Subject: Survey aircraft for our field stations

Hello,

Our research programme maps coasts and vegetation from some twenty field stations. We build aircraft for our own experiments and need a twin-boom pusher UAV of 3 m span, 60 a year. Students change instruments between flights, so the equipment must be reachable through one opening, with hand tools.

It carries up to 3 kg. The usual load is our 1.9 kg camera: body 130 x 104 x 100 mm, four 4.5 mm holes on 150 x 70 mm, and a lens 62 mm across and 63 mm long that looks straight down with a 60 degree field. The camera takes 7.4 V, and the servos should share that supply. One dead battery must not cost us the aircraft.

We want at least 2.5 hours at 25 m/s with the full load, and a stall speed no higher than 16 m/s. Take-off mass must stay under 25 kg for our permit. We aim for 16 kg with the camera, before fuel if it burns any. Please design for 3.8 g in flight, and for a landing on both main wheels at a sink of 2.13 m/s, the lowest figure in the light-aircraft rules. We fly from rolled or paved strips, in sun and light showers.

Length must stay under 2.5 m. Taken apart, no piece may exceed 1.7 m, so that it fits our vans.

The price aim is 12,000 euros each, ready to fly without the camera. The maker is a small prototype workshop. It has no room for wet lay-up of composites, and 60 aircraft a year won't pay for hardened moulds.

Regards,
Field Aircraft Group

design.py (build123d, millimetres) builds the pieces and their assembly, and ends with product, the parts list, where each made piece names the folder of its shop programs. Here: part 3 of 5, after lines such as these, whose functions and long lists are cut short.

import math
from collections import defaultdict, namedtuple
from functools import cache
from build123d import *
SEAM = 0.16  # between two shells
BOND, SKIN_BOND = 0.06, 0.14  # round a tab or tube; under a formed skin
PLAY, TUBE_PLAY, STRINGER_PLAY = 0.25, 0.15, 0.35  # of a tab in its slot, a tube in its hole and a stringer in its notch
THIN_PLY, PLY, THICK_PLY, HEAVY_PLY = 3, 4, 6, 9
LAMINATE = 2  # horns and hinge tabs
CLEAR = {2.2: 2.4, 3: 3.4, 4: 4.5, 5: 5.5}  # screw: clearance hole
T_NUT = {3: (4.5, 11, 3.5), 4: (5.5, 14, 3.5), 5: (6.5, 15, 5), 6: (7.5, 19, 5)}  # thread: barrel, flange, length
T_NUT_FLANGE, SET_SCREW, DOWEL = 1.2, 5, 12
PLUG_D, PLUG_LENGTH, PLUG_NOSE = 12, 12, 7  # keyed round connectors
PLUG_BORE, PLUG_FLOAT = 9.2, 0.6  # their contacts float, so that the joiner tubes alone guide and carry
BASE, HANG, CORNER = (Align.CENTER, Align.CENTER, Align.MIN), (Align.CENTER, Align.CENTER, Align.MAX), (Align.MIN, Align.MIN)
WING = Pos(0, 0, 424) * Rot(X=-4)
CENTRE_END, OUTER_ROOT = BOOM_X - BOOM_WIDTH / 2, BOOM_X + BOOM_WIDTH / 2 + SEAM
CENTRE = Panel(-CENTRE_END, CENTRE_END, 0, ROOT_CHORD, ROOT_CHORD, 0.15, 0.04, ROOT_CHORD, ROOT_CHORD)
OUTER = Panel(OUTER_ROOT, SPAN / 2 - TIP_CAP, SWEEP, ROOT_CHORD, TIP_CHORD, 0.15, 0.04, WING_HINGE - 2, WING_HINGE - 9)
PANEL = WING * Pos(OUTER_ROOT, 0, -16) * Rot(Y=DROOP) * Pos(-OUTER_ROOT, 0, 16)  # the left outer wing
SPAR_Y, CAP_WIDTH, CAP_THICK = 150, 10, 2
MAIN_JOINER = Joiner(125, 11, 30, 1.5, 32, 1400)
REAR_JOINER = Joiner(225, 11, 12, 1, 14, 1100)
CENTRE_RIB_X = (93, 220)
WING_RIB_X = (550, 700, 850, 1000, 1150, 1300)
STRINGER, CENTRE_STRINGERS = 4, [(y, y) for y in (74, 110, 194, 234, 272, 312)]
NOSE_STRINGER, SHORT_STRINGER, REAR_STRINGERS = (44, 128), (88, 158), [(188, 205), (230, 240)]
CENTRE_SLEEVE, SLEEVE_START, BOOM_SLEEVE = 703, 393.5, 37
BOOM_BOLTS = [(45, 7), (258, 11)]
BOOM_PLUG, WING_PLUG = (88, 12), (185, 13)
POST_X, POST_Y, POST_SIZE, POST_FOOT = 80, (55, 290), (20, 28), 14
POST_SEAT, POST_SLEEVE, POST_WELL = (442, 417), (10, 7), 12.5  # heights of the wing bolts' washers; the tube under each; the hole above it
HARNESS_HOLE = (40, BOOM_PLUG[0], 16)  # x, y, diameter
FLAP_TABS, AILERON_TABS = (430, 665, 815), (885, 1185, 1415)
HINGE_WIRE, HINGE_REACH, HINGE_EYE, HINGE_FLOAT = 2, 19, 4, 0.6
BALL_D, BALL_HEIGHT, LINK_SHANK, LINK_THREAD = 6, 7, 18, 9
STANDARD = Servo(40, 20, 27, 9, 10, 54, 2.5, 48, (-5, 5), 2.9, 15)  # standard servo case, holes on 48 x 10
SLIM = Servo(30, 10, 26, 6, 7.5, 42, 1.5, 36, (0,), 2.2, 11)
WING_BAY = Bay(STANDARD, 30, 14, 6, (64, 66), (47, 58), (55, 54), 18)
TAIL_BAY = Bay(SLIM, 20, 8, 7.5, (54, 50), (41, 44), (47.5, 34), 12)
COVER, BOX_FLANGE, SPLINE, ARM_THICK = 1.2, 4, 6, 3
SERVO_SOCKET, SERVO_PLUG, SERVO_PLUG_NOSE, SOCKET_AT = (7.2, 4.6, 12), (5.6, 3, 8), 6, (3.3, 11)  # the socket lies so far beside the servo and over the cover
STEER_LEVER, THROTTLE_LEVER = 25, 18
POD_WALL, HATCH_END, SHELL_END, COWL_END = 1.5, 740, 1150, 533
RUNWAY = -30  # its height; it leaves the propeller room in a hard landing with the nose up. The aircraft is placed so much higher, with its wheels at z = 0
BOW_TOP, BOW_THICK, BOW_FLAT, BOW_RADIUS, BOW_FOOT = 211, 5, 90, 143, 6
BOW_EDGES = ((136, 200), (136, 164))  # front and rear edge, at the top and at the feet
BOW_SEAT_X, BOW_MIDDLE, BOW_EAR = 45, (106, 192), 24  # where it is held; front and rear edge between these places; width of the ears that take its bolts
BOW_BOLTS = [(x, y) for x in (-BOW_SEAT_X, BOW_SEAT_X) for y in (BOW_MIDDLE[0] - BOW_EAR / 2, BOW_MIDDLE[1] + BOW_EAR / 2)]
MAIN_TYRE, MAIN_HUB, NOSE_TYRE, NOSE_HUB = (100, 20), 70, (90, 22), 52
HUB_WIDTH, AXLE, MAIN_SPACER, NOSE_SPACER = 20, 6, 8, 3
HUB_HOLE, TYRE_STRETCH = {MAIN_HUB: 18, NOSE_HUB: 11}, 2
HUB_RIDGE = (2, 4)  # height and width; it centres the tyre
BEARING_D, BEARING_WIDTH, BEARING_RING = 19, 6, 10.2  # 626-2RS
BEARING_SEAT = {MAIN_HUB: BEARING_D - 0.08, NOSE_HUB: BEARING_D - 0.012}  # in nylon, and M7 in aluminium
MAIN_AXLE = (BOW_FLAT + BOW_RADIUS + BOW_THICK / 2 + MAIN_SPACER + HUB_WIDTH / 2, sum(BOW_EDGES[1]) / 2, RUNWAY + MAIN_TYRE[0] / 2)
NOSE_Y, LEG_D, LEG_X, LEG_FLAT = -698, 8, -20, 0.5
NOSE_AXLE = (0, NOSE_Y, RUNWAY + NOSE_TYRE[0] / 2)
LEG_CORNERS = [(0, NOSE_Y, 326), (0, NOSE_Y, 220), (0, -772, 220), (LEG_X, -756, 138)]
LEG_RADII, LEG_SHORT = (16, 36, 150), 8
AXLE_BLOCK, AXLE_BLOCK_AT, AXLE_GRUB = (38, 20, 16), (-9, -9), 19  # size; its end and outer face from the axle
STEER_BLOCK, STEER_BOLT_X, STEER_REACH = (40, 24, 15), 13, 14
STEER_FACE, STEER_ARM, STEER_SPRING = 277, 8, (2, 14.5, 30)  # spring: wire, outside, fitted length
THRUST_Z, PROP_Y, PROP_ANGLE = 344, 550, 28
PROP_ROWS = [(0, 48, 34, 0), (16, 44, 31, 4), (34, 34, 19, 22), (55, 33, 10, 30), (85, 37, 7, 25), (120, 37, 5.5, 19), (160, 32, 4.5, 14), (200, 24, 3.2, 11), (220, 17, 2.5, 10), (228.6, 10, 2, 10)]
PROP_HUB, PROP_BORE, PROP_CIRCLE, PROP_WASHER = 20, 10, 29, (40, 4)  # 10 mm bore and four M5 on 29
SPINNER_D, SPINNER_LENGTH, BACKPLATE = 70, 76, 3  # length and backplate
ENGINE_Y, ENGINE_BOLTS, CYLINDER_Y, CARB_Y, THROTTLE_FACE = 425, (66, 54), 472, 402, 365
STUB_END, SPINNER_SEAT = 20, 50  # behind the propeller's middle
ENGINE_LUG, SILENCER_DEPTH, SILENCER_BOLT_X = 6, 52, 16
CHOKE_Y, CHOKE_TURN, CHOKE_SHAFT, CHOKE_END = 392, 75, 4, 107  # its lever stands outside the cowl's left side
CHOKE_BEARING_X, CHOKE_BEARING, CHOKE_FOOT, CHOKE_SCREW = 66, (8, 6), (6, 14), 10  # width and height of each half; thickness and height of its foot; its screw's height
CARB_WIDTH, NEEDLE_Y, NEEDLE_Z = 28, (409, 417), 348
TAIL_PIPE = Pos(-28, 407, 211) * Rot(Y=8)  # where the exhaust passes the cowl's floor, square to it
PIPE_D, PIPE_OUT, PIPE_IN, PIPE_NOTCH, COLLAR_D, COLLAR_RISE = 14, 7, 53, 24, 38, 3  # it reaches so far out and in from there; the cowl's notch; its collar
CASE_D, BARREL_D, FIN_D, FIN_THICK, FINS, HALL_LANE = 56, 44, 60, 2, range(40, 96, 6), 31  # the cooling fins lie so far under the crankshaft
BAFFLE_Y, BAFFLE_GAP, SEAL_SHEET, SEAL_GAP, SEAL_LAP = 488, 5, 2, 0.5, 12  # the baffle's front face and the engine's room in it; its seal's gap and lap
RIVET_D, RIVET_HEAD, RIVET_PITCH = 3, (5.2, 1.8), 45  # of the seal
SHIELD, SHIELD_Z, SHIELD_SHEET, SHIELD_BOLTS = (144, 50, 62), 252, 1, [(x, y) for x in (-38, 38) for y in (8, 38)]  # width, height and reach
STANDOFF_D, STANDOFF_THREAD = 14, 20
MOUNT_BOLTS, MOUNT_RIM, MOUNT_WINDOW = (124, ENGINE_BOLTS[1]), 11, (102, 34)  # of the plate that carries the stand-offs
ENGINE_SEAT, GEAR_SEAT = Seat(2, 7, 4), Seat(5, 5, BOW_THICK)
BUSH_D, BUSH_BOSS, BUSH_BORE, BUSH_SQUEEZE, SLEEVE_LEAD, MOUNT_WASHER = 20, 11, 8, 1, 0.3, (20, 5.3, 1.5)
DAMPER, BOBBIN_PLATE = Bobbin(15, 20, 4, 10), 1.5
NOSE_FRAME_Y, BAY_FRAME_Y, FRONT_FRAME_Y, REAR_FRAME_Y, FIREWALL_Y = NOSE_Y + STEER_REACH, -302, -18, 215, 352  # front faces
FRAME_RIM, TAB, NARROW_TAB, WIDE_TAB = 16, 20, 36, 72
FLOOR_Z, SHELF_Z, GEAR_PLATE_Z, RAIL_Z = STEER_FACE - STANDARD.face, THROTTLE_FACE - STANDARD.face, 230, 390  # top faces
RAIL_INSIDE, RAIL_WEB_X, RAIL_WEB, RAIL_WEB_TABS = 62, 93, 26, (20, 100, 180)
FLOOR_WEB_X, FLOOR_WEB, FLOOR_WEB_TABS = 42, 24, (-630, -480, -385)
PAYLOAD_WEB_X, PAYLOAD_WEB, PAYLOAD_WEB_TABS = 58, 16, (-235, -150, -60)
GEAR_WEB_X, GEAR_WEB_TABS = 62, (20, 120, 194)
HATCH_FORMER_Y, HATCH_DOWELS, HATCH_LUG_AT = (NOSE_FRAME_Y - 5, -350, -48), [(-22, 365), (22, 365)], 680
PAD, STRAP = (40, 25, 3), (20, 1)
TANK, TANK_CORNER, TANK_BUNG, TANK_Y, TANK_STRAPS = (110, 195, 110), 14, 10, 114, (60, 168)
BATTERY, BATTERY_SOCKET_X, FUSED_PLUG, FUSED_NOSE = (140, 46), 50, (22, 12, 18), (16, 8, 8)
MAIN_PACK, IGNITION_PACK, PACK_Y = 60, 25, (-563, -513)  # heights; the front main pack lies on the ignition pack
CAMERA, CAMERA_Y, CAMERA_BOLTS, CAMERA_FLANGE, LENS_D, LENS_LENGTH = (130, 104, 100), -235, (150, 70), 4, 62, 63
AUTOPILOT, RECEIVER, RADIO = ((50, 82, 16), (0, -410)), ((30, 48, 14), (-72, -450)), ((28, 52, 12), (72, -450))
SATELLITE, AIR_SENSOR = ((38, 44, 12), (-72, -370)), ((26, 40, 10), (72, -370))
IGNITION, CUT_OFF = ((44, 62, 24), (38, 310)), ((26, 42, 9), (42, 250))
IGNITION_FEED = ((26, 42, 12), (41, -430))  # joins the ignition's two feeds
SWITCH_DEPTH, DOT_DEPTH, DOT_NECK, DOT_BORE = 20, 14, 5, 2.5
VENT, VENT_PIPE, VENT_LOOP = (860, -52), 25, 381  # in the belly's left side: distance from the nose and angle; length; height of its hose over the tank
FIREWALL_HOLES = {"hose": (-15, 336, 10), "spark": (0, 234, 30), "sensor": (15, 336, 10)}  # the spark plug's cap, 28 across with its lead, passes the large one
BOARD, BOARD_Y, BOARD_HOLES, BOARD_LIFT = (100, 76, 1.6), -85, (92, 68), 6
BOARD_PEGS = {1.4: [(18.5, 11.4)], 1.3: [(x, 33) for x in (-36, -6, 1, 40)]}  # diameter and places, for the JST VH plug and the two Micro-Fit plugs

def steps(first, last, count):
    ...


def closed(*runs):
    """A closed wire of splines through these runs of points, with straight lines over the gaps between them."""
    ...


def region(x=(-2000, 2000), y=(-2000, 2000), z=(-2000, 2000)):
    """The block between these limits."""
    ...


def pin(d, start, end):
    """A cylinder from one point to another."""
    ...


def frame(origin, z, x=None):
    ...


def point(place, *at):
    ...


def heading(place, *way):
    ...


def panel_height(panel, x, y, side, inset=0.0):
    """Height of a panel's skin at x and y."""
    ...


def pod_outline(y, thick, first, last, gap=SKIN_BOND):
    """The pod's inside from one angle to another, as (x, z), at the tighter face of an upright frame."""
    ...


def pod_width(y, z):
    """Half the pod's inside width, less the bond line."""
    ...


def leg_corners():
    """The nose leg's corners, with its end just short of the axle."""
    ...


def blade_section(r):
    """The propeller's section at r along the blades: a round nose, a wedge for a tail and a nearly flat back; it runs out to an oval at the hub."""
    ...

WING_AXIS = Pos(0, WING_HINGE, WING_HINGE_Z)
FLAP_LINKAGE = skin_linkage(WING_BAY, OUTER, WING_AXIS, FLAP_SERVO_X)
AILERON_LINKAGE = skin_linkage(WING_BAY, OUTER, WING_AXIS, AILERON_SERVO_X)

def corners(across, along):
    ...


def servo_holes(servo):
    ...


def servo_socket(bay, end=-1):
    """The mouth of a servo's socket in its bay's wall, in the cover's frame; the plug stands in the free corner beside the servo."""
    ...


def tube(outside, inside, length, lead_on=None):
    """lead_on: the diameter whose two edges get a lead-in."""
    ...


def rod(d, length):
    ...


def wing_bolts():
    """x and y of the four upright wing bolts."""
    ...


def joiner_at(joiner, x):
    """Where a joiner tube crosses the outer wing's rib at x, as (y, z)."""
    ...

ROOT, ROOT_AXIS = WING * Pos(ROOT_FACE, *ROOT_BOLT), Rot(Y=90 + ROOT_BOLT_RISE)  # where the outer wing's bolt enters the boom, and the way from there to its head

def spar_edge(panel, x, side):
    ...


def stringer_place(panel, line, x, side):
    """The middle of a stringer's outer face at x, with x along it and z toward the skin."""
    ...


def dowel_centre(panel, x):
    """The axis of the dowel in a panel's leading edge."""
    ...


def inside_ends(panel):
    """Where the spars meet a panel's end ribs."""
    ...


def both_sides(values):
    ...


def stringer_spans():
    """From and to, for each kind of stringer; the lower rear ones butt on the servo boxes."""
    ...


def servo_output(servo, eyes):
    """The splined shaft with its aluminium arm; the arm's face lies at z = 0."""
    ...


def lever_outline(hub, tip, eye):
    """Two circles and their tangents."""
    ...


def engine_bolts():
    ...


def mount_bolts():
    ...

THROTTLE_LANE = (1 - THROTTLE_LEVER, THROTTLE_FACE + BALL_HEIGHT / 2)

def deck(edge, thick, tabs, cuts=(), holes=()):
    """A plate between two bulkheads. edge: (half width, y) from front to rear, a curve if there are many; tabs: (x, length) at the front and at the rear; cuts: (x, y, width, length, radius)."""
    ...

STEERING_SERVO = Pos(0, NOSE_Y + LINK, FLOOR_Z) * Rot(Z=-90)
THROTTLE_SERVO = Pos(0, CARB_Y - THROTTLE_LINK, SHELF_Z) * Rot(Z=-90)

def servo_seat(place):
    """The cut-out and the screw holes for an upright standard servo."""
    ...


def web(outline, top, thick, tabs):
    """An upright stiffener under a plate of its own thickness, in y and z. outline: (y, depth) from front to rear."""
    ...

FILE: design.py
def make_gear_web():
    """Two of them close the gear plate and the tank floor into a box."""
    depth = FLOOR_Z - PLY - GEAR_PLATE_Z
    with BuildPart() as part:
        add(web([(FRONT_FRAME_Y + THICK_PLY + BOND, depth), (REAR_FRAME_Y - BOND, depth)], FLOOR_Z, PLY, GEAR_WEB_TABS))
        with Locations(*((y, GEAR_PLATE_Z - HEAVY_PLY / 2) for y in GEAR_WEB_TABS)):
            Box(TAB, HEAVY_PLY, PLY)
    return part.part


def web_slots(x, tabs, width=PLY):
    """Cuts for the tabs of a pair of webs."""
    return [(at, y, width + PLAY, TAB + PLAY, 0.2) for at in both_sides([x]) for y in tabs]


def make_wing_plate_web():
    return web([(FRONT_FRAME_Y + THICK_PLY + BOND, RAIL_WEB), (REAR_FRAME_Y - BOND, RAIL_WEB)], RAIL_Z, THICK_PLY, RAIL_WEB_TABS)


def floor_edge(front, rear):
    """A floor that is bonded to the shell's sides closes the belly into a box."""
    return [(pod_width(y, FLOOR_Z - PLY), y) for y in steps(front, rear, 12)]


def make_equipment_tray():
    front, (seat, screws) = NOSE_FRAME_Y + THICK_PLY, servo_seat(STEERING_SERVO)
    cuts = [seat, (0, front, 44, 40, 4), (0, -340, 66, 50, 10), *((x, -330, 46, 30, 10) for x in both_sides([76])), *web_slots(FLOOR_WEB_X, FLOOR_WEB_TABS)]
    cuts += [(0, y + side * (BATTERY[1] / 2 + 1), STRAP[0] + 2, 3, 1) for y in PACK_Y for side in (1, -1)]
    return deck(floor_edge(front, BAY_FRAME_Y), PLY, [(NARROW_TAB, THICK_PLY), (WIDE_TAB, PLY)], cuts, screws)


def make_payload_floor():
    cuts = [(0, BOARD_Y, 64, 50, 8), (0, -155, 90, 46, 8), *((x, -100, 36, 124, 8) for x in both_sides([86])), *web_slots(PAYLOAD_WEB_X, PAYLOAD_WEB_TABS)]
    holes = [(0, CAMERA_Y, LENS_D + 12), *((x, CAMERA_Y + y, T_NUT[4][0]) for x, y in corners(*CAMERA_BOLTS)), *((x, BOARD_Y + y, T_NUT[3][0]) for x, y in corners(*BOARD_HOLES))]
    return deck(floor_edge(BAY_FRAME_Y + PLY, FRONT_FRAME_Y), PLY, [(NARROW_TAB, PLY), (WIDE_TAB, THICK_PLY)], cuts, holes)


def make_tank_floor():
    cuts = [(0, TANK_Y, 60, 60, 10), *((x, y, 3, STRAP[0] + 2, 1) for x in both_sides([TANK[0] / 2 + 1]) for y in TANK_STRAPS), *web_slots(GEAR_WEB_X, GEAR_WEB_TABS)]
    return deck([(70, FRONT_FRAME_Y + THICK_PLY), (70, REAR_FRAME_Y)], PLY, [(NARROW_TAB, THICK_PLY)] * 2, cuts)


def make_gear_plate():
    """The bottom of the box that takes the landing to two bulkheads."""
    half, holes = GEAR_WEB_X + PLY / 2, [(x, y, T_NUT[5][0]) for x, y in BOW_BOLTS]
    cuts = [(0, 36, 76, 68, 12), (0, sum(BOW_MIDDLE) / 2, 76, 66, 12), *web_slots(half, GEAR_WEB_TABS, 2 * PLY)]
    return deck([(half, FRONT_FRAME_Y + THICK_PLY), (half, REAR_FRAME_Y)], HEAVY_PLY, [(NARROW_TAB, THICK_PLY)] * 2, cuts, holes)


def make_throttle_shelf():
    seat, screws = servo_seat(THROTTLE_SERVO)
    (width, *_), (x, y) = IGNITION
    cuts = [seat, *((x + side * (width / 2 + 1), y, 3, STRAP[0] + 2, 1) for side in (1, -1)), (-38, 290, 36, 90, 8)]
    return deck([(69, REAR_FRAME_Y + THICK_PLY), (69, FIREWALL_Y)], PLY, [(NARROW_TAB, THICK_PLY), (NARROW_TAB, HEAVY_PLY)], cuts, screws)

def make_wing_plate():
    """Its outer edge follows the pod's side and backs the saddle's seam; the right one is the same piece turned over."""
    front = FRONT_FRAME_Y + THICK_PLY
    edge = [(min(pod_width(y, RAIL_Z), pod_width(y, RAIL_Z - THICK_PLY)), y) for y in steps(front, FIREWALL_Y, 16)]
    with BuildPart() as part:
        with BuildSketch():
            add(Face(closed(edge, [(RAIL_INSIDE, FIREWALL_Y)], [(RAIL_INSIDE, front)])))
            for y, length in ((front, THICK_PLY), (FIREWALL_Y, HEAVY_PLY)):
                with Locations((POST_X, y)):
                    Rectangle(TAB, 2 * length)
            with Locations(*((RAIL_WEB_X, y) for y in RAIL_WEB_TABS)):
                Rectangle(THICK_PLY + PLAY, TAB + PLAY, mode=Mode.SUBTRACT)
            with Locations(*wing_bolts()[::2]):
                Circle(T_NUT[6][0] / 2, mode=Mode.SUBTRACT)
        extrude(amount=THICK_PLY / 2, both=True)
    return part.part


def hatch_former(y):
    with BuildPart() as part:
        with BuildSketch():
            add(Face(closed(pod_outline(y, PLY, 4, 176), pod_outline(y, PLY, 4, 176, FRAME_RIM - 4)[::-1])))
        extrude(amount=PLY / 2, both=True)
    return part.part


def make_hatch_nose_former():
    with BuildPart() as part:
        with BuildSketch():
            add(Face(closed(pod_outline(HATCH_FORMER_Y[0], PLY, 2, 178))))
            with Locations((0, 310)):
                RectangleRounded(90, 76, 12, mode=Mode.SUBTRACT)
            with Locations(*((x, z - SEAM) for x, z in HATCH_DOWELS)):
                Circle(5.1 / 2, mode=Mode.SUBTRACT)
        extrude(amount=PLY / 2, both=True)
    return part.part


def make_hatch_middle_former():
    return hatch_former(HATCH_FORMER_Y[1])


def make_hatch_rear_former():
    return hatch_former(HATCH_FORMER_Y[2])


# Landing gear

BOW_CENTRE = BOW_TOP - BOW_THICK / 2 - BOW_RADIUS


def bow_edges(turn):
    """The bow's front and rear edge, this many degrees round a leg."""
    return [top + (foot - top) * turn / 90 for top, foot in zip(*BOW_EDGES)]


def bow_middle():
    """The flat between the legs. It is widest where its moment is greatest, and its holes lie in ears outside the strip that bends."""
    half = [*zip((BOW_SEAT_X, BOW_FLAT), (BOW_MIDDLE[0], BOW_EDGES[0][0])), *zip((BOW_FLAT, BOW_SEAT_X), (BOW_EDGES[0][1], BOW_MIDDLE[1]))]
    (_, front), (_, rear) = BOW_BOLTS[:2]
    with BuildSketch() as flat:
        Polygon(*half, *((-x, y) for x, y in half[::-1]), align=None)
        with Locations(*((x, (front + rear) / 2) for x in both_sides([BOW_SEAT_X]))):
            SlotCenterToCenter(rear - front, BOW_EAR, rotation=90)
        fillet(flat.vertices().filter_by(lambda corner: abs(corner.X) < BOW_FLAT - 1 and front + 1 < corner.Y < rear - 1), 6)
        with Locations(*BOW_BOLTS):
            Circle(BUSH_BOSS / 2, mode=Mode.SUBTRACT)
    return flat.sketch


def make_gear_bow():
    """It rocks in its rubber seats, so that its middle springs too. At 21 kg and a sink of 2.13 m/s each wheel takes 690 N and the bow 420 MPa, of 503 at yield."""
    def section(turn):
        front, rear = bow_edges(turn)
        return Pos(BOW_FLAT, 0, BOW_CENTRE) * Rot(Y=turn) * Plane.YZ.location * Face.make_rect(rear - front, BOW_THICK, Plane(((front + rear) / 2, BOW_RADIUS)))

    with BuildPart() as part:
        loft([section(turn) for turn in steps(0, 90, 9)])
        extrude(section(90), amount=BOW_CENTRE - BOW_FOOT, dir=(0, 0, -1))
        mirror(about=Plane.YZ)
        extrude(Pos(0, 0, BOW_TOP) * bow_middle(), amount=BOW_THICK, dir=(0, 0, -1))
        add(pin(AXLE + 0.2, (-300, *MAIN_AXLE[1:]), (300, *MAIN_AXLE[1:])), mode=Mode.SUBTRACT)
    return part.part


def seat_height(seat):
    return seat.flange + 2 * seat.rubber + seat.plate


def seat_sleeve(seat):
    """Its flange lies on the plywood at z = 0, and its length sets the bushes' squeeze."""
    with BuildPart() as part:
        Cylinder(BUSH_D / 2, seat.flange, align=BASE)
        Cylinder(BUSH_BORE / 2, seat_height(seat), align=BASE)
        chamfer(part.edges().sort_by(Axis.Z)[-1], SLEEVE_LEAD)
        Hole(CLEAR[5] / 2)
    return part.part


def make_bush(seat):
    """At its free height; its flange lies on the plate at z = 0."""
    with BuildPart() as part:
        Cylinder(BUSH_D / 2, seat.rubber + BUSH_SQUEEZE, align=BASE)
        Cylinder(1.02 * BUSH_BOSS / 2, seat.plate / 2, align=HANG)
        Hole(BUSH_BORE / 2)
    return part.part


def make_gear_spacer():
    return seat_sleeve(GEAR_SEAT)


AXLE_PLACE = frame((LEG_X, *NOSE_AXLE[1:]), (1, 0, 0), Vector(LEG_CORNERS[-1]) - Vector(LEG_X, *NOSE_AXLE[1:]))


def leg_flats():
    """Where the two set screws bear: middle of the flat, the way it faces."""
    return [(Vector(0, NOSE_Y + LEG_D / 2 - LEG_FLAT, STEER_FACE - STEER_ARM / 2), Vector(0, 1, 0)), (point(AXLE_PLACE, AXLE_GRUB, 0, LEG_FLAT - LEG_D / 2), Vector(-1, 0, 0))]


def make_nose_leg():
    with BuildPart() as part:
        with BuildLine() as path:
            FilletPolyline(leg_corners(), radius=list(LEG_RADII))
        with BuildSketch(Plane(LEG_CORNERS[0])):
            Circle(LEG_D / 2)
        sweep(path=path.line)
        for at, way in leg_flats():
            with Locations(frame(at, way, (0, 0, 1))):
                Box(8, 16, 2, align=BASE, mode=Mode.SUBTRACT)
    return part.part


def make_axle_block():
    (length, width, thick), (end, outer) = AXLE_BLOCK, AXLE_BLOCK_AT
    with BuildPart() as part:
        with BuildSketch(Plane.XY.offset(outer)):
            with Locations((end + length / 2, 0)):
                RectangleRounded(length, width, 4)
            Circle(AXLE / 2, mode=Mode.SUBTRACT)
        extrude(amount=thick)
        add(pin(LEG_D + 0.05, (LEG_SHORT, 0, 0), (length, 0, 0)), mode=Mode.SUBTRACT)
        add(pin(4, (AXLE_GRUB, 0, outer), (AXLE_GRUB, 0, 0)), mode=Mode.SUBTRACT)
    return part.part


def make_steering_block():
    with BuildPart() as part:
        with Locations((0, STEER_REACH - STEER_BLOCK[1] / 2, 0)):
            Box(*STEER_BLOCK)
        Hole(LEG_D / 2 + 0.05)
        for x in both_sides([STEER_BOLT_X]):
            add(pin(CLEAR[4], (x, -30, 0), (x, 30, 0)), mode=Mode.SUBTRACT)
    return part.part


def make_steering_arm():
    with BuildPart() as part:
        with BuildSketch():
            for eye in both_sides([STEER_LEVER]):
                add(lever_outline(9, 4.5, eye))
            Circle(LEG_D / 2 + 0.025, mode=Mode.SUBTRACT)
            with Locations(*((eye, 0) for eye in both_sides([STEER_LEVER]))):
                Circle(3 / 2, mode=Mode.SUBTRACT)
        extrude(amount=-STEER_ARM)
        add(pin(4, (0, 0, -STEER_ARM / 2), (0, 12, -STEER_ARM / 2)), mode=Mode.SUBTRACT)
    return part.part


def make_leg_spring():
    wire, outside, length = STEER_SPRING
    return tube(outside, outside - 2 * wire, length)


def hub_holes(d):
    """Circle and size of a hub's five lightening holes."""
    return (d + BEARING_D) / 2 + 1, HUB_HOLE[d]


def hub(d):
    circle, size = hub_holes(d)
    with BuildPart() as part:
        Cylinder(d / 2, HUB_WIDTH)
        chamfer(part.edges().filter_by(GeomType.CIRCLE), 0.5)
        Cylinder(d / 2 + HUB_RIDGE[0], HUB_RIDGE[1])
        fillet(part.edges().filter_by(GeomType.CIRCLE).filter_by(lambda edge: edge.radius < d / 2 + 1 and abs(edge.arc_center.Z) < HUB_RIDGE[1]), 0.4)
        Hole(BEARING_D / 2 - 1.5)
        with Locations((0, 0, HUB_WIDTH / 2), Pos(0, 0, -HUB_WIDTH / 2) * Rot(X=180)):
            Cylinder(BEARING_SEAT[d] / 2, BEARING_WIDTH, align=HANG, mode=Mode.SUBTRACT)
            Cone(BEARING_SEAT[d] / 2, BEARING_SEAT[d] / 2 + 0.4, 0.4, align=HANG, mode=Mode.SUBTRACT)
        with PolarLocations(circle / 2, 5):
            Hole(size / 2)
    return part.part


def tyre(size, rim):
    """Its bore is drawn as moulded, before it is stretched onto the hub and glued all round."""
    (d, width), seat = size, rim - TYRE_STRETCH
    with BuildPart() as part:
        with BuildSketch(Plane.XZ):
            with BuildLine():
                shoulder = (d - width) / 2
                Polyline((shoulder, width / 2), (seat / 2, HUB_WIDTH / 2 - 0.5), (seat / 2, 0.5 - HUB_WIDTH / 2), (shoulder, -width / 2))
                ThreePointArc((shoulder, -width / 2), (d / 2, 0), (shoulder, width / 2))
            make_face()
            Rectangle(seat + 2 * HUB_RIDGE[0], HUB_RIDGE[1], mode=Mode.SUBTRACT)
        revolve(axis=Axis.Z)
    return part.part


def make_main_hub():
    return hub(MAIN_HUB)


def make_nose_hub():
    return hub(NOSE_HUB)


def make_main_tyre():
    return tyre(MAIN_TYRE, MAIN_HUB)


def make_nose_tyre():
    return tyre(NOSE_TYRE, NOSE_HUB)


def make_bearing_inner_ring():
    return tube(BEARING_RING, AXLE, BEARING_WIDTH)


def make_bearing_outer_ring():
    return tube(BEARING_D, BEARING_RING + 0.1, BEARING_WIDTH)


def make_wheel_spacer():
    return tube(10, AXLE + 0.2, MAIN_SPACER)


def make_nose_spacer():
    return tube(10, AXLE + 0.2, NOSE_SPACER)


# Power unit

ENGINE = Pos(0, ENGINE_Y, THRUST_Z)
FLANGE_Z = -PROP_HUB / 2 - BACKPLATE  # the crankshaft's flange, in the propeller's frame
PROP_BOLTS = [(PROP_CIRCLE / 2 * math.cos(math.radians(a)), PROP_CIRCLE / 2 * math.sin(math.radians(a))) for a in range(45, 360, 90)]
EXHAUST = (CYLINDER_Y - ENGINE_Y - 33, -70)  # y of the port's face and its z, on the engine
CHOKE = frame((0, CHOKE_Y, THRUST_Z), (1, 0, 0), (0, 0, -1))  # open, with its lever down
CHOKE_ARM, CHOKE_STOP = (9, 3), (7, 3)  # length and width; radius and size of the two pins that it swings between


def make_engine():
    """A 35 cc two-stroke single, cylinder down, carburettor and exhaust toward the firewall."""
    bore, carb, nose = CYLINDER_Y - ENGINE_Y, CARB_Y - ENGINE_Y, PROP_Y + FLANGE_Z - 19 - ENGINE_Y
    with BuildPart() as part:
        with BuildSketch(Plane.XZ):
            Circle(29)
            for x, z in corners(*ENGINE_BOLTS):
                with Locations((x / 2, z / 2)):
                    SlotCenterToCenter(math.hypot(x, z), 14, rotation=math.degrees(math.atan2(z, x)))
            with Locations(*corners(*ENGINE_BOLTS)):
                Circle(CLEAR[5] / 2, mode=Mode.SUBTRACT)
        extrude(amount=-ENGINE_LUG)
        with BuildSketch():
            Polygon((0, 0), (CASE_D / 2, 0), (CASE_D / 2, bore + 20), (19, bore + 32), (17, nose), (0, nose), align=None)
        revolve(axis=Axis.Y)
        add(pin(BARREL_D, (0, bore, -10), (0, bore, -92)))
        with Locations(*((0, bore, -z) for z in FINS)):
            Cylinder(FIN_D / 2, FIN_THICK)
        add(pin(14, (0, bore, -92), (0, bore, -104)))
        add(pin(18, (0, bore, -100), (0, bore, -121)))  # plug cap
        add(region((-22, 22), (EXHAUST[0], bore), (EXHAUST[1] - 9, EXHAUST[1] + 9)))
        add(region((-CARB_WIDTH / 2, CARB_WIDTH / 2), (carb - 16, 0), (-15, THROTTLE_FACE - THRUST_Z - ARM_THICK - 0.5)))
        for y in NEEDLE_Y:
            add(pin(5, (0, y - ENGINE_Y, NEEDLE_Z - THRUST_Z), (CARB_WIDTH / 2 + 6, y - ENGINE_Y, NEEDLE_Z - THRUST_Z)))
        beyond = math.degrees(math.asin((CHOKE_ARM[1] + CHOKE_STOP[1] + 0.02) / 2 / CHOKE_STOP[0]))
        for turn in (-beyond, CHOKE_TURN + beyond):
            add(ENGINE.inverse() * CHOKE * Rot(Z=turn) * pin(CHOKE_STOP[1], (CHOKE_STOP[0], 0, 0), (CHOKE_STOP[0], 0, CARB_WIDTH / 2 + 3)))
        add(pin(20, (0, carb - 26, 0), (0, carb, 0)))
        add(pin(14, (0, carb - 26, 0), (0, carb - 8, 0)), mode=Mode.SUBTRACT)
        add(pin(4, (FIREWALL_HOLES["hose"][0], carb - 18, -8), (FIREWALL_HOLES["hose"][0], carb, -8)))
        add(region((12, 22), (nose - 16, nose - 2), (-14, -4)))  # Hall sensor
        add(pin(15.06, (0, nose - 40, 0), (0, nose, 0)), mode=Mode.SUBTRACT)
        add(pin(SPLINE + 0.06, (0, carb, -10), (0, carb, 30)), mode=Mode.SUBTRACT)
        add(ENGINE.inverse() * CHOKE * pin(CHOKE_SHAFT + 0.06, (0, 0, -12), (0, 0, CARB_WIDTH)), mode=Mode.SUBTRACT)
        for x in both_sides([SILENCER_BOLT_X]):
            add(pin(5, (x, *EXHAUST), (x, EXHAUST[0] + 12, EXHAUST[1])), mode=Mode.SUBTRACT)
    return part.part


def make_crankshaft():
    """The engine's shaft with its propeller flange, in the propeller's frame."""
    with BuildPart() as part:
        add(pin(42, (0, 0, FLANGE_Z - 18.8), (0, 0, FLANGE_Z)))
        add(pin(15, (0, 0, FLANGE_Z - 58.9), (0, 0, FLANGE_Z)))
        add(pin(PROP_BORE - 0.05, (0, 0, FLANGE_Z), (0, 0, STUB_END)))
        add(pin(5, (0, 0, STUB_END - 14), (0, 0, STUB_END)), mode=Mode.SUBTRACT)
        for x, y in PROP_BOLTS:
            add(pin(5, (x, y, FLANGE_Z - 16), (x, y, FLANGE_Z)), mode=Mode.SUBTRACT)
    return part.part


def make_throttle_lever():
    return servo_output(STANDARD._replace(face=THROTTLE_FACE - THRUST_Z + 10), [THROTTLE_LEVER])


def make_choke_lever():
    """The carburettor's choke shaft with its extension; a ball detent in the carburettor holds it open or shut."""
    with BuildPart() as part:
        add(pin(CHOKE_SHAFT, (0, 0, -11.9), (0, 0, CHOKE_END)))
        with BuildSketch(Plane.XY.offset(CARB_WIDTH / 2 + 0.1)):
            Rectangle(*CHOKE_ARM, align=(Align.MIN, Align.CENTER))
        extrude(amount=2)
        extrude(Pos(0, 0, CHOKE_END) * lever_outline(5, 3, 14), amount=-2)
    return part.part


def make_heat_shield():
    """Lies on the firewall and roofs the silencer, under the carburettor, its hose and the rubber seats."""
    (width, height, reach), thick = SHIELD, SHIELD_SHEET
    with BuildPart() as part:
        with BuildSketch(Plane.YZ):
            for inset, mode in ((0, Mode.ADD), (thick, Mode.SUBTRACT)):
                with BuildSketch(mode=mode) as side:
                    with Locations((0, inset)):
                        Rectangle(height - inset, reach - inset, align=CORNER)
                    fillet(side.vertices().group_by(Axis.X)[-1].sort_by(Axis.Y)[0], 2 * thick - inset)
        extrude(amount=width / 2, both=True)
        with Locations(*((x, y, thick) for x, y in SHIELD_BOLTS)):
            Hole(CLEAR[3] / 2, thick)
    return part.part


def make_silencer():
    """Its tail pipe points down, clear of the cowl and the propeller."""
    (face, z), ends = EXHAUST, [point(ENGINE.inverse() * TAIL_PIPE, 0, 0, at) for at in (-PIPE_OUT, PIPE_IN)]
    with BuildPart() as part:
        with Locations((0, face - SILENCER_DEPTH / 2, z)):
            Box(92, SILENCER_DEPTH, 44)
        fillet(part.edges().filter_by(Axis.Y), 14)
        add(pin(PIPE_D, *ends))
        add(pin(PIPE_D - 2, *ends), mode=Mode.SUBTRACT)
        for x in both_sides([SILENCER_BOLT_X]):
            add(pin(CLEAR[5], (x, face - SILENCER_DEPTH, z), (x, face, z)), mode=Mode.SUBTRACT)
    return part.part


MOUNT_FACE = FIREWALL_Y + HEAVY_PLY + sum(ENGINE_SEAT)  # the mount plate's rear face
STANDOFF = ENGINE_Y - MOUNT_FACE


def choke_screws():
    return [(CHOKE_BEARING_X, THRUST_Z + z) for z in both_sides([CHOKE_SCREW])]


def make_mount_plate():
    """It spreads the engine's four stand-offs to four rubber seats on the firewall, and carries the choke's outer bearing."""
    with BuildPart() as part:
        with BuildSketch():
            with Locations((0, THRUST_Z)):
                RectangleRounded(*(size + 2 * MOUNT_RIM for size in MOUNT_BOLTS), MOUNT_RIM)
                RectangleRounded(*MOUNT_WINDOW, 8, mode=Mode.SUBTRACT)
            with Locations((THROTTLE_LANE[0], THROTTLE_LANE[1] + 5.5)):
                RectangleRounded(14, 20, 4, align=(Align.CENTER, Align.MAX), mode=Mode.SUBTRACT)  # for the throttle rod
            for spots, d in ((mount_bolts(), BUSH_BOSS), (engine_bolts(), CLEAR[5]), (choke_screws(), 3)):
                with Locations(*spots):
                    Circle(d / 2, mode=Mode.SUBTRACT)
        extrude(amount=ENGINE_SEAT.plate / 2, both=True)
    return part.part


def make_mount_sleeve():
    return seat_sleeve(ENGINE_SEAT)


def make_choke_bearing():
    """One of two like halves that stand on the mount plate and meet round the choke's shaft, 40 mm from its lever. They swing with the engine."""
    (width, height), (thick, reach), front = CHOKE_BEARING, CHOKE_FOOT, MOUNT_FACE - CHOKE_Y
    with BuildPart() as part:
        with BuildSketch(Plane.YZ):
            with Locations((front, 0)):
                Rectangle(height - front, height, align=CORNER)
                Rectangle(thick, reach, align=CORNER)
            Circle(CHOKE_SHAFT / 2 + 0.1, mode=Mode.SUBTRACT)
        extrude(amount=width / 2, both=True)
        add(pin(CLEAR[3], (0, front, CHOKE_SCREW), (0, 0, CHOKE_SCREW)), mode=Mode.SUBTRACT)
    return part.part


def make_engine_standoff():
    """Tapped M5 at both ends."""
    with BuildPart() as part:
        Cylinder(STANDOFF_D / 2, STANDOFF)
        chamfer(part.edges().filter_by(GeomType.CIRCLE), 0.5)
        Hole(4.2 / 2)
        with Locations((0, 0, STANDOFF / 2), Pos(0, 0, -STANDOFF / 2) * Rot(X=180)):
            Cylinder(5 / 2, STANDOFF_THREAD, align=HANG, mode=Mode.SUBTRACT)
    return part.part


def make_bobbin_rubber(bobbin):
    """It is vulcanised to its two end plates, and no metal passes through it."""
    return rod(bobbin.d - 1, bobbin.height - 2 * BOBBIN_PLATE)


def make_bobbin_stud(bobbin):
    with BuildPart() as part:
        Cylinder(bobbin.d / 2, BOBBIN_PLATE, align=BASE)
        Cylinder(bobbin.thread / 2, bobbin.stud, align=HANG)
    return part.part


def make_mount_washer():
    return tube(*MOUNT_WASHER)


def prop_plate(d, thick):
    with BuildPart() as part:
        with BuildSketch():
            Circle(d / 2)
            Circle(PROP_BORE / 2, mode=Mode.SUBTRACT)
            with Locations(*PROP_BOLTS):
                Circle(5.2 / 2, mode=Mode.SUBTRACT)
        extrude(amount=thick)
    return part.part


def make_backplate():
    return prop_plate(SPINNER_D, BACKPLATE)


def make_prop_washer():
    return prop_plate(*PROP_WASHER)


def make_propeller():
    radius = PROP_ROWS[-1][0]
    with BuildPart() as part:
        add(Solid.make_loft([blade_section(r) for r in steps(-radius, radius, 38)]))
        add(region((-300, 300), (-50, 50), (-PROP_HUB / 2, PROP_HUB / 2)), mode=Mode.INTERSECT)
        Hole(PROP_BORE / 2)
        with Locations(*PROP_BOLTS):
            Hole(5.2 / 2)
    return part.part


def make_spinner():
    """Its rim lies on the backplate at z = 0."""
    seat = SPINNER_SEAT + PROP_HUB / 2
    with BuildPart() as part:
        with BuildSketch(Plane.XZ):
            Ellipse(SPINNER_D / 2, SPINNER_LENGTH)
            Ellipse(SPINNER_D / 2 - 1.8, SPINNER_LENGTH - 3, mode=Mode.SUBTRACT)
            with Locations((0, STUB_END + PROP_HUB / 2 + 0.1)):
                Rectangle(6.5, SPINNER_LENGTH - STUB_END - PROP_HUB / 2 - 2.5, align=CORNER)
            Rectangle(SPINNER_D, SPINNER_LENGTH + 1, align=CORNER, mode=Mode.INTERSECT)
            Rectangle(CLEAR[5] / 2, seat, align=CORNER, mode=Mode.SUBTRACT)
            with Locations((0, seat)):
                Rectangle(4.6, SPINNER_LENGTH, align=CORNER, mode=Mode.SUBTRACT)
        revolve(axis=Axis.Z)
        with BuildSketch(Plane.YZ):
            RectangleRounded(41, 2 * PROP_HUB + 2, 3)
        extrude(amount=SPINNER_D, both=True, mode=Mode.SUBTRACT)
    return part.part


# Equipment


def unit(size, radius=3, ports=0):
    """A bought box that stands on z = 0, with a row of sockets in its lid."""
    with BuildPart() as part:
        with BuildSketch():
            RectangleRounded(size[0], size[1], radius)
        extrude(amount=size[2])
        chamfer(part.faces().sort_by(Axis.Z)[-1].edges(), 1)
        if ports:
            with Locations((0, 0, size[2])), GridLocations(0, (size[1] - 8) / ports, 1, ports):
                Box(size[0] * 0.4, 4, 6, mode=Mode.SUBTRACT)
    return part.part


def make_autopilot():
    return unit(AUTOPILOT[0], 6, 6)


def make_receiver():
    return unit(RECEIVER[0], 2, 4)


def make_telemetry_radio():
    return unit(RADIO[0], 2, 1)


def make_satellite_receiver():
    return unit(SATELLITE[0], 12)


def make_air_speed_sensor():
    return unit(AIR_SENSOR[0], 2, 1)


def make_ignition_box():
    return unit(IGNITION[0], 4)


def make_ignition_cut_off():
    return unit(CUT_OFF[0], 2)


def make_ignition_feed():
    return unit(IGNITION_FEED[0], 2)


def keyed_nose(grow=0.0):
    """The outline of an XT60 battery plug; two cut corners are its key."""
    with BuildSketch() as outline:
        Rectangle(FUSED_NOSE[0] + grow, FUSED_NOSE[1] + grow)
        chamfer(outline.vertices().group_by(Axis.X)[0], 2.5)
    return outline.sketch


MAIN_SOCKET = Pos(BATTERY_SOCKET_X, 0, MAIN_PACK)
IGNITION_SOCKET = Pos(BATTERY_SOCKET_X, -BATTERY[1] / 2, IGNITION_PACK / 2) * Rot(X=90)


def battery(height, socket):
    """It is charged where it lies, through its own socket."""
    with BuildPart() as part:
        Box(*BATTERY, height, align=BASE)
        fillet(part.edges().filter_by(Axis.X), 3)
        extrude(socket * keyed_nose(), amount=-FUSED_NOSE[2] - 0.5, mode=Mode.SUBTRACT)
    return part.part


def make_main_battery():
    return battery(MAIN_PACK, MAIN_SOCKET)


def make_ignition_battery():
    return battery(IGNITION_PACK, IGNITION_SOCKET)


def make_fused_plug():
    with BuildPart() as part:
        Box(*FUSED_PLUG, align=BASE)
        chamfer(part.faces().sort_by(Axis.Z)[-1].edges(), 1)
        extrude(keyed_nose(0.04), amount=-FUSED_NOSE[2])
    return part.part


def make_fuel_tank():
    """Its bung faces forward, so that the weighted filter lies at the rear, where take-off and climb throw the fuel."""
    with BuildPart() as part:
        Box(*TANK, align=BASE)
        fillet(part.edges(), TANK_CORNER)
        add(pin(34, (0, 0, TANK[2] / 2), (0, -TANK[1] / 2 - TANK_BUNG, TANK[2] / 2)))
    return part.part


def strap(width, height, corner):
    """A hook-and-loop strap round a unit, its pads and the floor under it."""
    below = PAD[2] + PLY
    with BuildPart() as part:
        with BuildSketch(Plane.XZ):
            for grow, mode in ((STRAP[1], Mode.ADD), (0, Mode.SUBTRACT)):
                with BuildSketch(mode=mode) as loop:
                    with Locations((0, (height - below) / 2)):
                        Rectangle(width + 2 * grow, height + below + 2 * grow)
                    fillet(loop.vertices().group_by(Axis.Y)[-1], corner + grow)
        extrude(amount=STRAP[0] / 2, both=True)
    return part.part


def make_tank_strap():
    return strap(TANK[0], TANK[2], TANK_CORNER)


def make_main_battery_strap():
    return strap(BATTERY[1], MAIN_PACK, 3)


def make_ignition_battery_strap():
    """It goes round the ignition pack and the main pack on it."""
    return strap(BATTERY[1], IGNITION_PACK + PAD[2] + MAIN_PACK, 3)


def make_ignition_box_strap():
    return strap(IGNITION[0][0], IGNITION[0][2], 1)


def grommet(hole, length):
    """A split rubber bush; its flange lies on z = 0."""
    with BuildPart() as part:
        Cylinder(hole / 2 + 2.5, 1.5, align=BASE)
        Cylinder(1.03 * hole / 2, length, align=HANG)
        Hole(5.2 / 2)
    return part.part


def make_small_grommet():
    return grommet(FIREWALL_HOLES["hose"][2], HEAVY_PLY)


def make_spark_grommet():
    return grommet(FIREWALL_HOLES["spark"][2], HEAVY_PLY)


def make_harness_grommet():
    return grommet(HARNESS_HOLE[2], 3)


def make_bolt_patch():
    return rod(POST_WELL + 5.5, 0.2)


def make_foam_pad():
    with BuildPart() as part:
        with BuildSketch():
            RectangleRounded(PAD[0], PAD[1], 3)
        extrude(amount=PAD[2])
    return part.part


def make_survey_camera():
    with BuildPart() as part:
        Box(*CAMERA, align=BASE)
        fillet(part.edges().filter_by(Axis.Z), 8)
        with BuildSketch():
            RectangleRounded(CAMERA_BOLTS[0] + 14, CAMERA_BOLTS[1] + 14, 6)
            with Locations(*corners(*CAMERA_BOLTS)):
                Circle(CLEAR[4] / 2, mode=Mode.SUBTRACT)
        extrude(amount=CAMERA_FLANGE)
        Cylinder(LENS_D / 2, LENS_LENGTH, align=HANG)
    return part.part


def make_power_board():
    with BuildPart() as part:
        with BuildSketch():
            RectangleRounded(BOARD[0], BOARD[1], 3)
            with Locations(*corners(*BOARD_HOLES)):
                Circle(3.2 / 2, mode=Mode.SUBTRACT)
            for d, spots in BOARD_PEGS.items():
                with Locations(*spots):
                    Circle(d / 2, mode=Mode.SUBTRACT)
        extrude(amount=BOARD[2])
    return part.part


def make_board_spacer():
    return tube(6, 3.2, BOARD_LIFT)


def make_switch():
    """A round snap-in rocker switch for a 20 mm hole."""
    with BuildPart() as part:
        Cylinder(11.5, 2, align=BASE)
        Cylinder(9.9, SWITCH_DEPTH, align=HANG)
        with Locations((0, 0, -POD_WALL - 0.5)):
            Cone(9.9, 10.4, 3, align=HANG)
        with Locations(Pos(0, 0, 2) * Rot(Y=10)):
            Cylinder(7.5, 4)
    return part.part


def make_fuel_dot():
    with BuildPart() as part:
        Cylinder(6, 2, align=BASE)
        Cylinder(5.9 / 2, DOT_NECK, align=HANG)
        Cylinder(4 / 2, DOT_DEPTH, align=HANG)  # for a hose of 3 mm bore
        Hole(DOT_BORE / 2)
    return part.part


def make_vent_pipe():
    """It stands out of the air that clings to the skin, below the scoops and on the other side from the exhaust."""
    with BuildPart() as part:
        add(make_fuel_dot())
        Cylinder(4 / 2, VENT_PIPE, align=BASE)
        Hole(DOT_BORE / 2)
    return part.part


def make_filler_plug():
    with BuildPart() as part:
        Cylinder(4.5, 3, align=BASE)
        fillet(part.edges().sort_by(Axis.Z)[-1], 1)
        Cylinder(DOT_BORE / 2 + 0.15, 8, align=HANG)
    return part.part


def make_pitot_probe():
    with BuildPart() as part:
        with BuildLine() as path:
            FilletPolyline((0, 0, -DOT_NECK), (0, 0, 28), (-70, 0, 28), radius=10)
        with BuildSketch(Plane.XY.offset(-DOT_NECK)):
            Circle(5.9 / 2)
            Circle(1, mode=Mode.SUBTRACT)
        sweep(path=path.line)
        with BuildSketch():
            Circle(7)
            Circle(2, mode=Mode.SUBTRACT)
        extrude(amount=2)
        with BuildSketch(Plane.XY.offset(-DOT_NECK)):
            Circle(3 / 2)  # for a hose of 2.5 mm bore
            Circle(1, mode=Mode.SUBTRACT)
        extrude(amount=DOT_NECK - DOT_DEPTH)
    return part.part


def make_socket():
    """Its face lies at z = 0; the flat in its bore is the key."""
    with BuildPart() as part:
        Cylinder(PLUG_D / 2, PLUG_LENGTH, align=HANG)
        with BuildSketch():
            Circle(PLUG_BORE / 2)
            with Locations((PLUG_BORE / 2, 0)):
                Rectangle(1.2, PLUG_BORE, mode=Mode.SUBTRACT)
        extrude(amount=-PLUG_NOSE, mode=Mode.SUBTRACT)
        Cone(PLUG_BORE / 2 - 1, PLUG_BORE / 2 + 0.6, 1.6, align=HANG, mode=Mode.SUBTRACT)
    return part.part


def make_plug():
    with BuildPart() as part:
        Cylinder(PLUG_D / 2, PLUG_LENGTH, align=HANG)
        Cylinder(PLUG_BORE / 2 - PLUG_FLOAT, PLUG_NOSE, align=BASE)
        chamfer(part.edges().sort_by(Axis.Z)[-1], 1)
        with Locations((PLUG_BORE / 2 - PLUG_FLOAT, 0, 0)):
            Box(1.2, PLUG_BORE, PLUG_NOSE, align=BASE, mode=Mode.SUBTRACT)
    return part.part


# Standard parts

HEADS = {"ISO4762": {3: (5.5, 3), 4: (7, 4), 5: (8.5, 5), 6: (10, 6)}, "ISO7380": {3: (5.7, 1.65)}, "TAPPING": {2.2: (4.2, 1.8), 2.9: (5.5, 2.4)}}
KEYS = {2.2: 1.3, 2.9: 1.8, 3: 2.5, 4: 3, 5: 4, 6: 5}
NUTS = {3: (5.5, 4), 4: (7, 5), 6: (10, 7)}
WASHERS = {3: (3.2, 7, 0.5), 4: (4.3, 9, 0.8), 5: (5.3, 10, 1), 6: (6.4, 12, 1.6)}


def make_screw(standard, d, length):
    head, high = HEADS[standard][d]
    with BuildPart() as part:
        Cylinder(head / 2, high, align=BASE)
        chamfer(part.edges().sort_by(Axis.Z)[-1], high * (0.1 if standard == "ISO4762" else 0.45))
        Cylinder(d / 2, length, align=HANG)
        with BuildSketch(Plane.XY.offset(high)):
            RegularPolygon(KEYS[d] / 2, 6, major_radius=False)
        extrude(amount=-high * 0.55, mode=Mode.SUBTRACT)
    return part.part


def make_rivet():
    (head, high), grip = RIVET_HEAD, SEAL_SHEET + LAMINATE
    with BuildPart() as part:
        with BuildSketch(Plane.XZ):
            Rectangle(RIVET_D / 2, grip, align=(Align.MIN, Align.MAX))
            with BuildLine():
                TangentArc((0, high), (head / 2, 0), tangent=(1, 0))
                Polyline((head / 2, 0), (0, 0), (0, high))
            make_face()
            mirror(about=Plane.XZ.offset(grip / 2))
        revolve(axis=Axis.Z)
    return part.part


def make_set_screw():
    with BuildPart() as part:
        Cylinder(4 / 2, SET_SCREW, align=HANG)
        with BuildSketch():
            RegularPolygon(1, 6, major_radius=False)
        extrude(amount=-2, mode=Mode.SUBTRACT)
    return part.part


def make_lock_nut(d):
    across, high = NUTS[d]
    with BuildPart() as part:
        with BuildSketch():
            RegularPolygon(across / 2, 6, major_radius=False)
        extrude(amount=high * 0.65)
        Cylinder(across * 0.46, high, align=BASE)
        Hole(d / 2)
    return part.part


def make_washer(d):
    bore, outside, thick = WASHERS[d]
    return tube(outside, bore, thick)


def make_insert(d, length):
    with BuildPart() as part:
        Cylinder((d + 1) / 2, length, align=HANG)
        Hole(d / 2)
    return part.part


def make_t_nut(d):
    """Its flange lies on z = 0 and its barrel goes down into the plywood."""
    barrel, flange, length = T_NUT[d]
    with BuildPart() as part:
        Cylinder(flange / 2, T_NUT_FLANGE, align=BASE)
        Cylinder(barrel / 2, length, align=HANG)
        Hole(d / 2)
    return part.part


def make_dowel():
    with BuildPart() as part:
        Cylinder(5 / 2, DOWEL, align=BASE)
        chamfer(part.edges().filter_by(GeomType.CIRCLE), 0.5)
    return part.part


# The aircraft: where each copy stands, what it moves with, and the order in which it is fitted

places, bodies = defaultdict(list), defaultdict(list, airframe=[])
joins, joints, stops, loops, drives = [], [], [], [], []
LEFT, RIGHT, AFT, FORE, UP, DOWN = map(Vector, ((1, 0, 0), (-1, 0, 0), (0, 1, 0), (0, -1, 0), (0, 0, 1), (0, 0, -1)))
WING_SERVO, SLIM_SERVO = {"rated": 1.5, "peak": 2.5, "speed": 400}, {"rated": 1, "peak": 1.6, "speed": 400}


class Bench:
    """A subassembly in a frame of its own. On side -1 it is built as its mirror image, each piece turned about its own plane of symmetry."""

    def __init__(self, name, base=Location(), side=1):
        self.name, self.base, self.side, self.steps = name, base, side, []
        self.hand = "Left" if side > 0 else "Right"

    def aside(self, name, base=Location()):
        return Bench(name, self.base * base, self.side)

    def at(self, spot):
        x, y, z = point(self.base, *spot)
        return Vector(self.side * x, y, z - RUNWAY)

    def way(self, direction):
        return self.at(direction) - self.at((0, 0, 0))

    def stand(self, piece, place, body=None, even="x", **held):
        """Adds a copy, and its joins: glue=, press=, snap=, stake= or tie= name the copies that hold it."""
        x, z = (self.way(heading(place, *axis)) * (self.side if even == name else 1) for name, axis in (("x", LEFT), ("z", UP)))
        places[piece].append(frame(self.at(place.position), z, x))
        copy = f"{piece}-{len(places[piece])}"
        if body:
            bodies[body].append(copy)
        joins.extend([copy, other, kind] for kind, others in held.items() for other in others)
        return copy

    def step(self, copies, way, travel):
        self.steps.append({"put": copies, "from": self.way(way), "travel": travel} if self.steps else {"put": copies})
        return copies

    def put(self, piece, *spots, way=None, travel=20, **more):
        """Fits copies of a piece in one step, along their own z axis unless a way is given."""
        return self.step([self.stand(piece, spot, **more) for spot in spots], way or heading(spots[0], *UP), travel)

    def slip(self, piece, spot, *moves, **more):
        """Fits a copy round a corner; the moves lead from its place outward."""
        copy = self.stand(piece, spot, **more)
        self.steps.append({"put": [copy], "path": [self.way(move) for move in moves]})
        return [copy]

    def fit(self, group, *moves):
        """Fits a subassembly; the moves lead from its place outward."""
        self.steps.append({"group": group.name, "steps": group.steps})
        self.steps.append({"put": [f"@{group.name}"], "path": [self.way(move) for move in moves]})

    def hinge(self, name, moves, at, axis, on="airframe", limits=None, **more):
        joints.append({"name": name, "type": "hinge", "on": on, "moves": moves, "at": self.at(at), "axis": self.way(axis) * self.side, **({"range": limits} if limits else {}), **more})


def across(x):
    """The place of a rib or plate that is drawn in y and z."""
    return frame((x, 0, 0), LEFT, AFT)


def upright(y, thick=0.0, x=0):
    """The place of a bulkhead or spar that is drawn in x and z, by its front face."""
    return frame((x, y + thick / 2, 0), FORE, LEFT)


def level(top, thick):
    return Pos(0, 0, top - thick / 2)


def pushrod(bench, name, piece, eyes, carriers, *moves):
    """A rod with a ball link on each end, between two eyes on two bodies."""
    rod_body, link = f"{name} rod", bench.aside(f"{name} link")
    centres, up = [point(eye, 0, 0, BALL_HEIGHT / 2) for eye in eyes], heading(eyes[0], *UP)
    along = (centres[1] - centres[0]).normalized()
    link.put(piece, frame(centres[0] + along * (LINK_SHANK - LINK_THREAD), along), body=rod_body)
    for centre, carrier, inward in zip(centres, carriers, (along, -along)):
        place = frame(centre, up, inward)
        link.step([link.stand("Ball link", place, rod_body, "y"), link.stand("Link ball", place, carrier)], -inward, LINK_THREAD + 2)
    bench.fit(link, *(moves or [up * 8]))
    bench.hinge(rod_body, rod_body, centres[0], up, carriers[0])
    loops.append({"between": [rod_body, carriers[1]], "type": "ball", "at": bench.at(centres[1])})

def fit_servo(bench, name, size, case, arm, way, axis, limits, rating):
    """A servo with its screws, and the axis that it drives."""
    servo, piece = (SLIM, "Slim servo") if size == "Tail" else (STANDARD, "Standard servo")
    pair = bench.step([bench.stand(piece, case, even="y"), bench.stand(f"{size} servo arm", arm, f"{name} arm", "y")], way, 45)
    screw = {"Tail": "Small tapping screw", "Wing": "Tapping screw"}.get(size, "Long tapping screw")
    bench.put(screw, *(case * Pos(x, y, servo.flange) for x, y in servo_holes(servo)), travel=14)
    bench.hinge(name, f"{name} arm", arm.position, axis, limits=limits)
    drives.append({"joint": name, "by": pair, **rating})


def fit_control(bench, name, size, link, socket, axis, limits):
    """Servo, cover and pushrod of a control surface, in the frame of its hinge. The servo is plugged in through the open bay."""
    bay, rating = (WING_BAY, WING_SERVO) if size == "Wing" else (TAIL_BAY, SLIM_SERVO)
    inward, unit = heading(link.cover, *UP), bench.aside(f"{name} servo")
    mouth = link.cover * servo_socket(bay)
    bench.slip("Servo plug", mouth, heading(mouth, *UP) * (SERVO_PLUG_NOSE + 2), inward * -30, press=socket)
    unit.put(f"{size} servo cover", link.cover, even="y")
    fit_servo(unit, name, size, link.case, link.arm, inward, axis, limits, rating)
    bench.fit(unit, inward * -30)
    bench.put("Small tapping screw", *(link.cover * frame((x, y, 0), DOWN) for x, y in corners(*bay.screws)), travel=8)
    bench.hinge(f"{name} hinge", name, (link.lever.position.X, 0, 0), axis)
    arm_eye, horn_eye = (lever * Pos(bay.arm, 0, 0) for lever in (link.arm, link.lever))
    pushrod(bench, name, "Pushrod", (arm_eye, horn_eye), (f"{name} arm", name))
    bench.put("Screw M3x10", arm_eye * Pos(0, 0, BALL_HEIGHT), travel=12, body=f"{name} arm")
    bench.put("Screw M3x14", horn_eye * Pos(0, 0, BALL_HEIGHT), travel=16, body=name)
    bench.put("Lock nut M3", horn_eye * frame((0, 0, -LAMINATE), DOWN), travel=7, body=name)


def fit_horn(bench, size, link, surface_copy, body):
    bench.put(f"{size} horn", link.lever * Pos(0, 0, -LAMINATE / 2), way=heading(link.lever, *LEFT), body=body, even="z", glue=surface_copy)


def in_frame(bench, base):
    """The same subassembly, worked on in another frame."""
    view = bench.aside(bench.name, base)
    view.steps = bench.steps
    return view


def fit_caps(bench, piece, panel, spar):
    """The carbon strips on the main spar's edges."""
    (start, _), (end, _) = inside_ends(panel)
    caps = {}
    for side in (1, -1):
        root, tip = (Vector(x, SPAR_Y, spar_edge(panel, x, side)) for x in (start, end))
        caps[side] = bench.put(piece, frame((root + tip) / 2, (tip - root).cross(AFT) * side, tip - root), way=UP * side, travel=6, glue=spar)
    return caps


def fit_stringers(bench, panel, side, runs, ribs):
    """runs: kind, line and hand of each stringer under one skin; ribs: the copies that stand at each x."""
    fitted = []
    for kind, line, hand in runs:
        start, end = sorted(hand * x for x in stringer_spans()[kind])
        crossed = [copy for x, copy in ribs.items() if start < x < end]
        fitted += bench.put(f"{kind} stringer", stringer_place(panel, line, (start + end) / 2, side), travel=8, even="y", glue=crossed)
    return fitted


def fit_dowel(bench, piece, panel, ribs):
    root, tip = (dowel_centre(panel, x) for x, _ in inside_ends(panel))
    return bench.put(piece, frame((root + tip) / 2, tip - root), way=FORE, glue=ribs)


def fit_rear_spar(bench, piece, axis, tabs, ribs):
    hinged = bench.aside(f"{bench.name} hinges")
    spar = hinged.put(piece, upright(axis.position.Y - HINGE_REACH - THIN_PLY, THIN_PLY), even="z", glue=ribs)
    hinged.put("Hinge tab", *(axis * across(x) for x in tabs), way=FORE, travel=30, even="z", glue=spar)
    bench.fit(hinged, AFT * 12)
    return spar


def fit_lower_skin(bench, piece, box, bay, covers, bonded):
    """The skin with its servo boxes; their sockets' leads are laid through the ribs before the top skin goes on."""
    skinned, sockets = bench.aside(f"{bench.name} lower skin"), []
    lower = skinned.put(piece, Location(), glue=bonded)
    for cover in covers:
        seat, mouth = skinned.put(box, cover, even="y", glue=lower), cover * servo_socket(bay)
        sockets.append(skinned.put("Servo socket", mouth, way=heading(mouth, *DOWN), travel=10, glue=seat))
    bench.fit(skinned, DOWN * 60)
    return lower, sockets


def centre_wing():
    wing = Bench("centre wing", WING)
    spar = wing.put("Centre spar", upright(SPAR_Y))
    pod_ribs = wing.put("Pod rib", *map(across, both_sides(CENTRE_RIB_X[:1])), way=UP, travel=55, glue=spar)
    ribs = pod_ribs + wing.put("Centre rib", *map(across, both_sides(CENTRE_RIB_X[1:])), way=UP, travel=55, glue=spar)
    crossing = dict(zip(both_sides(CENTRE_RIB_X), ribs))
    under = {side: fit_stringers(wing, CENTRE, side, [("Centre", line, 1) for line in CENTRE_STRINGERS], crossing) for side in (1, -1)}
    dowel = fit_dowel(wing, "Centre nose dowel", CENTRE, ribs)
    for side in (1, -1):
        end = wing.put("End rib", across(side * (CENTRE_END - THICK_PLY / 2)), way=LEFT * side, glue=spar)
        wing.put("T-nut M5", *(frame((side * (CENTRE_END - THICK_PLY), *at), RIGHT * side) for at in BOOM_BOLTS), press=end)
        wing.put("Socket", frame((side * CENTRE_END, *BOOM_PLUG), LEFT * side, UP), glue=end)
        ribs += end
    for piece, joiner in (("Centre sleeve", MAIN_JOINER), ("Centre rear sleeve", REAR_JOINER)):
        wing.put(piece, frame((-CENTRE_SLEEVE / 2, joiner.y, joiner.z), LEFT), travel=CENTRE_SLEEVE + 10, glue=ribs)
    caps, posts = fit_caps(wing, "Centre spar cap", CENTRE, spar), []
    for end, bolts in (("Front", wing_bolts()[:2]), ("Rear", wing_bolts()[2:])):
        for (x, y), inward, pod_rib in zip(bolts, (RIGHT, LEFT), pod_ribs):
            posts += wing.put(f"{end} post", Pos(x, 0, 0), way=inward, glue=[pod_rib])
            wing.put(f"{end} bolt sleeve", WING.inverse() * Pos(x, y, RAIL_Z), travel=70, glue=posts[-1:])
    lower, (x, y, _) = wing.put("Centre bottom skin", Location(), way=heading(WING.inverse(), *DOWN), travel=60, glue=ribs + posts + caps[-1] + under[-1] + dowel), HARNESS_HOLE
    wing.put("Harness grommet", *(frame((at, y, panel_height(CENTRE, 0, y, -1)), DOWN) for at in both_sides([x])), glue=lower)
    wing.put("Centre top skin", Location(), travel=60, glue=ribs + posts + caps[1] + under[1] + dowel + lower)
    return wing


def outer_wing(side):
    name = "left" if side > 0 else "right"
    wing, straight = Bench(f"{name} wing", PANEL, side), PANEL.inverse() * WING
    spar, ribs = wing.put("Wing spar", upright(SPAR_Y), even="z"), []
    for number, x in enumerate(WING_RIB_X, 1):
        ribs += wing.put(f"Wing rib {number}", across(x), way=UP, travel=55, even="z", glue=spar)
    rear = fit_rear_spar(wing, "Rear spar", WING_AXIS, FLAP_TABS + AILERON_TABS, ribs)
    root = wing.put("Root rib", across(OUTER_ROOT + THICK_PLY / 2), way=RIGHT, even="z", glue=spar + rear)
    tip = wing.put("Tip rib", across(OUTER.tip - THIN_PLY / 2), way=LEFT, even="z", glue=spar + rear)
    for piece, joiner, held in (("Wing sleeve", MAIN_JOINER, ribs[:2]), ("Wing rear sleeve", REAR_JOINER, ribs[:1])):
        wing.put(piece, straight * frame((SLEEVE_START, joiner.y, joiner.z), LEFT), way=heading(straight, *RIGHT), travel=320, glue=root + held)
    for piece, joiner, x, rib_copy in zip(("Sleeve cap", "Main sleeve cap"), (REAR_JOINER, MAIN_JOINER), WING_RIB_X, ribs):
        wing.put(piece, frame((x + THIN_PLY, *joiner_at(joiner, x + THIN_PLY)), LEFT), glue=[rib_copy])
    wing.put("Retainer", PANEL.inverse() * ROOT, way=heading(straight, *LEFT), even="y", glue=root)
    wing.put("Plug", straight * frame((OUTER_ROOT, *WING_PLUG), RIGHT, UP), even="y", glue=root)
    under, nose = {}, [("Wing", NOSE_STRINGER, 1), ("Nose", SHORT_STRINGER, 1)]
    for skin_side, kinds in ((1, ["Wing"]), (-1, ["Root", "Middle", "Tip"])):
        under[skin_side] = fit_stringers(wing, OUTER, skin_side, nose + [(kind, line, 1) for kind in kinds for line in REAR_STRINGERS], dict(zip(WING_RIB_X, ribs)))
    caps, bonded = fit_caps(wing, "Wing spar cap", OUTER, spar), root + ribs + tip + rear + fit_dowel(wing, "Wing nose dowel", OUTER, ribs)
    covers = [WING_AXIS * link.cover for link in (FLAP_LINKAGE, AILERON_LINKAGE)]
    lower, sockets = fit_lower_skin(wing, f"{wing.hand} bottom skin", "Wing servo box", WING_BAY, covers, bonded + caps[-1] + under[-1])
    wing.put(f"{wing.hand} top skin", Location(), travel=60, glue=bonded + caps[1] + under[1] + lower)
    hinge = in_frame(wing, WING_AXIS)
    controls = (("flap", FLAP_LINKAGE, RIGHT, [0, 35]), ("aileron", AILERON_LINKAGE, LEFT, [-15, 20]))
    for kind, link, _, _ in controls:
        fit_horn(hinge, "Wing", link, hinge.put(f"{wing.hand} {kind}", Location(), way=AFT, travel=30, body=f"{name} {kind}"), f"{name} {kind}")
    hinge.put("Wing hinge wire", frame((OUTER.tip, 0, 0), RIGHT), travel=OUTER.tip - OUTER.root + 5)
    wing.put(f"{wing.hand} tip cap", Location(), way=LEFT, glue=tip)
    for (kind, link, axis, limits), socket in zip(controls, sockets):
        fit_control(hinge, f"{name} {kind}", "Wing", link, socket, axis, limits)
    return wing
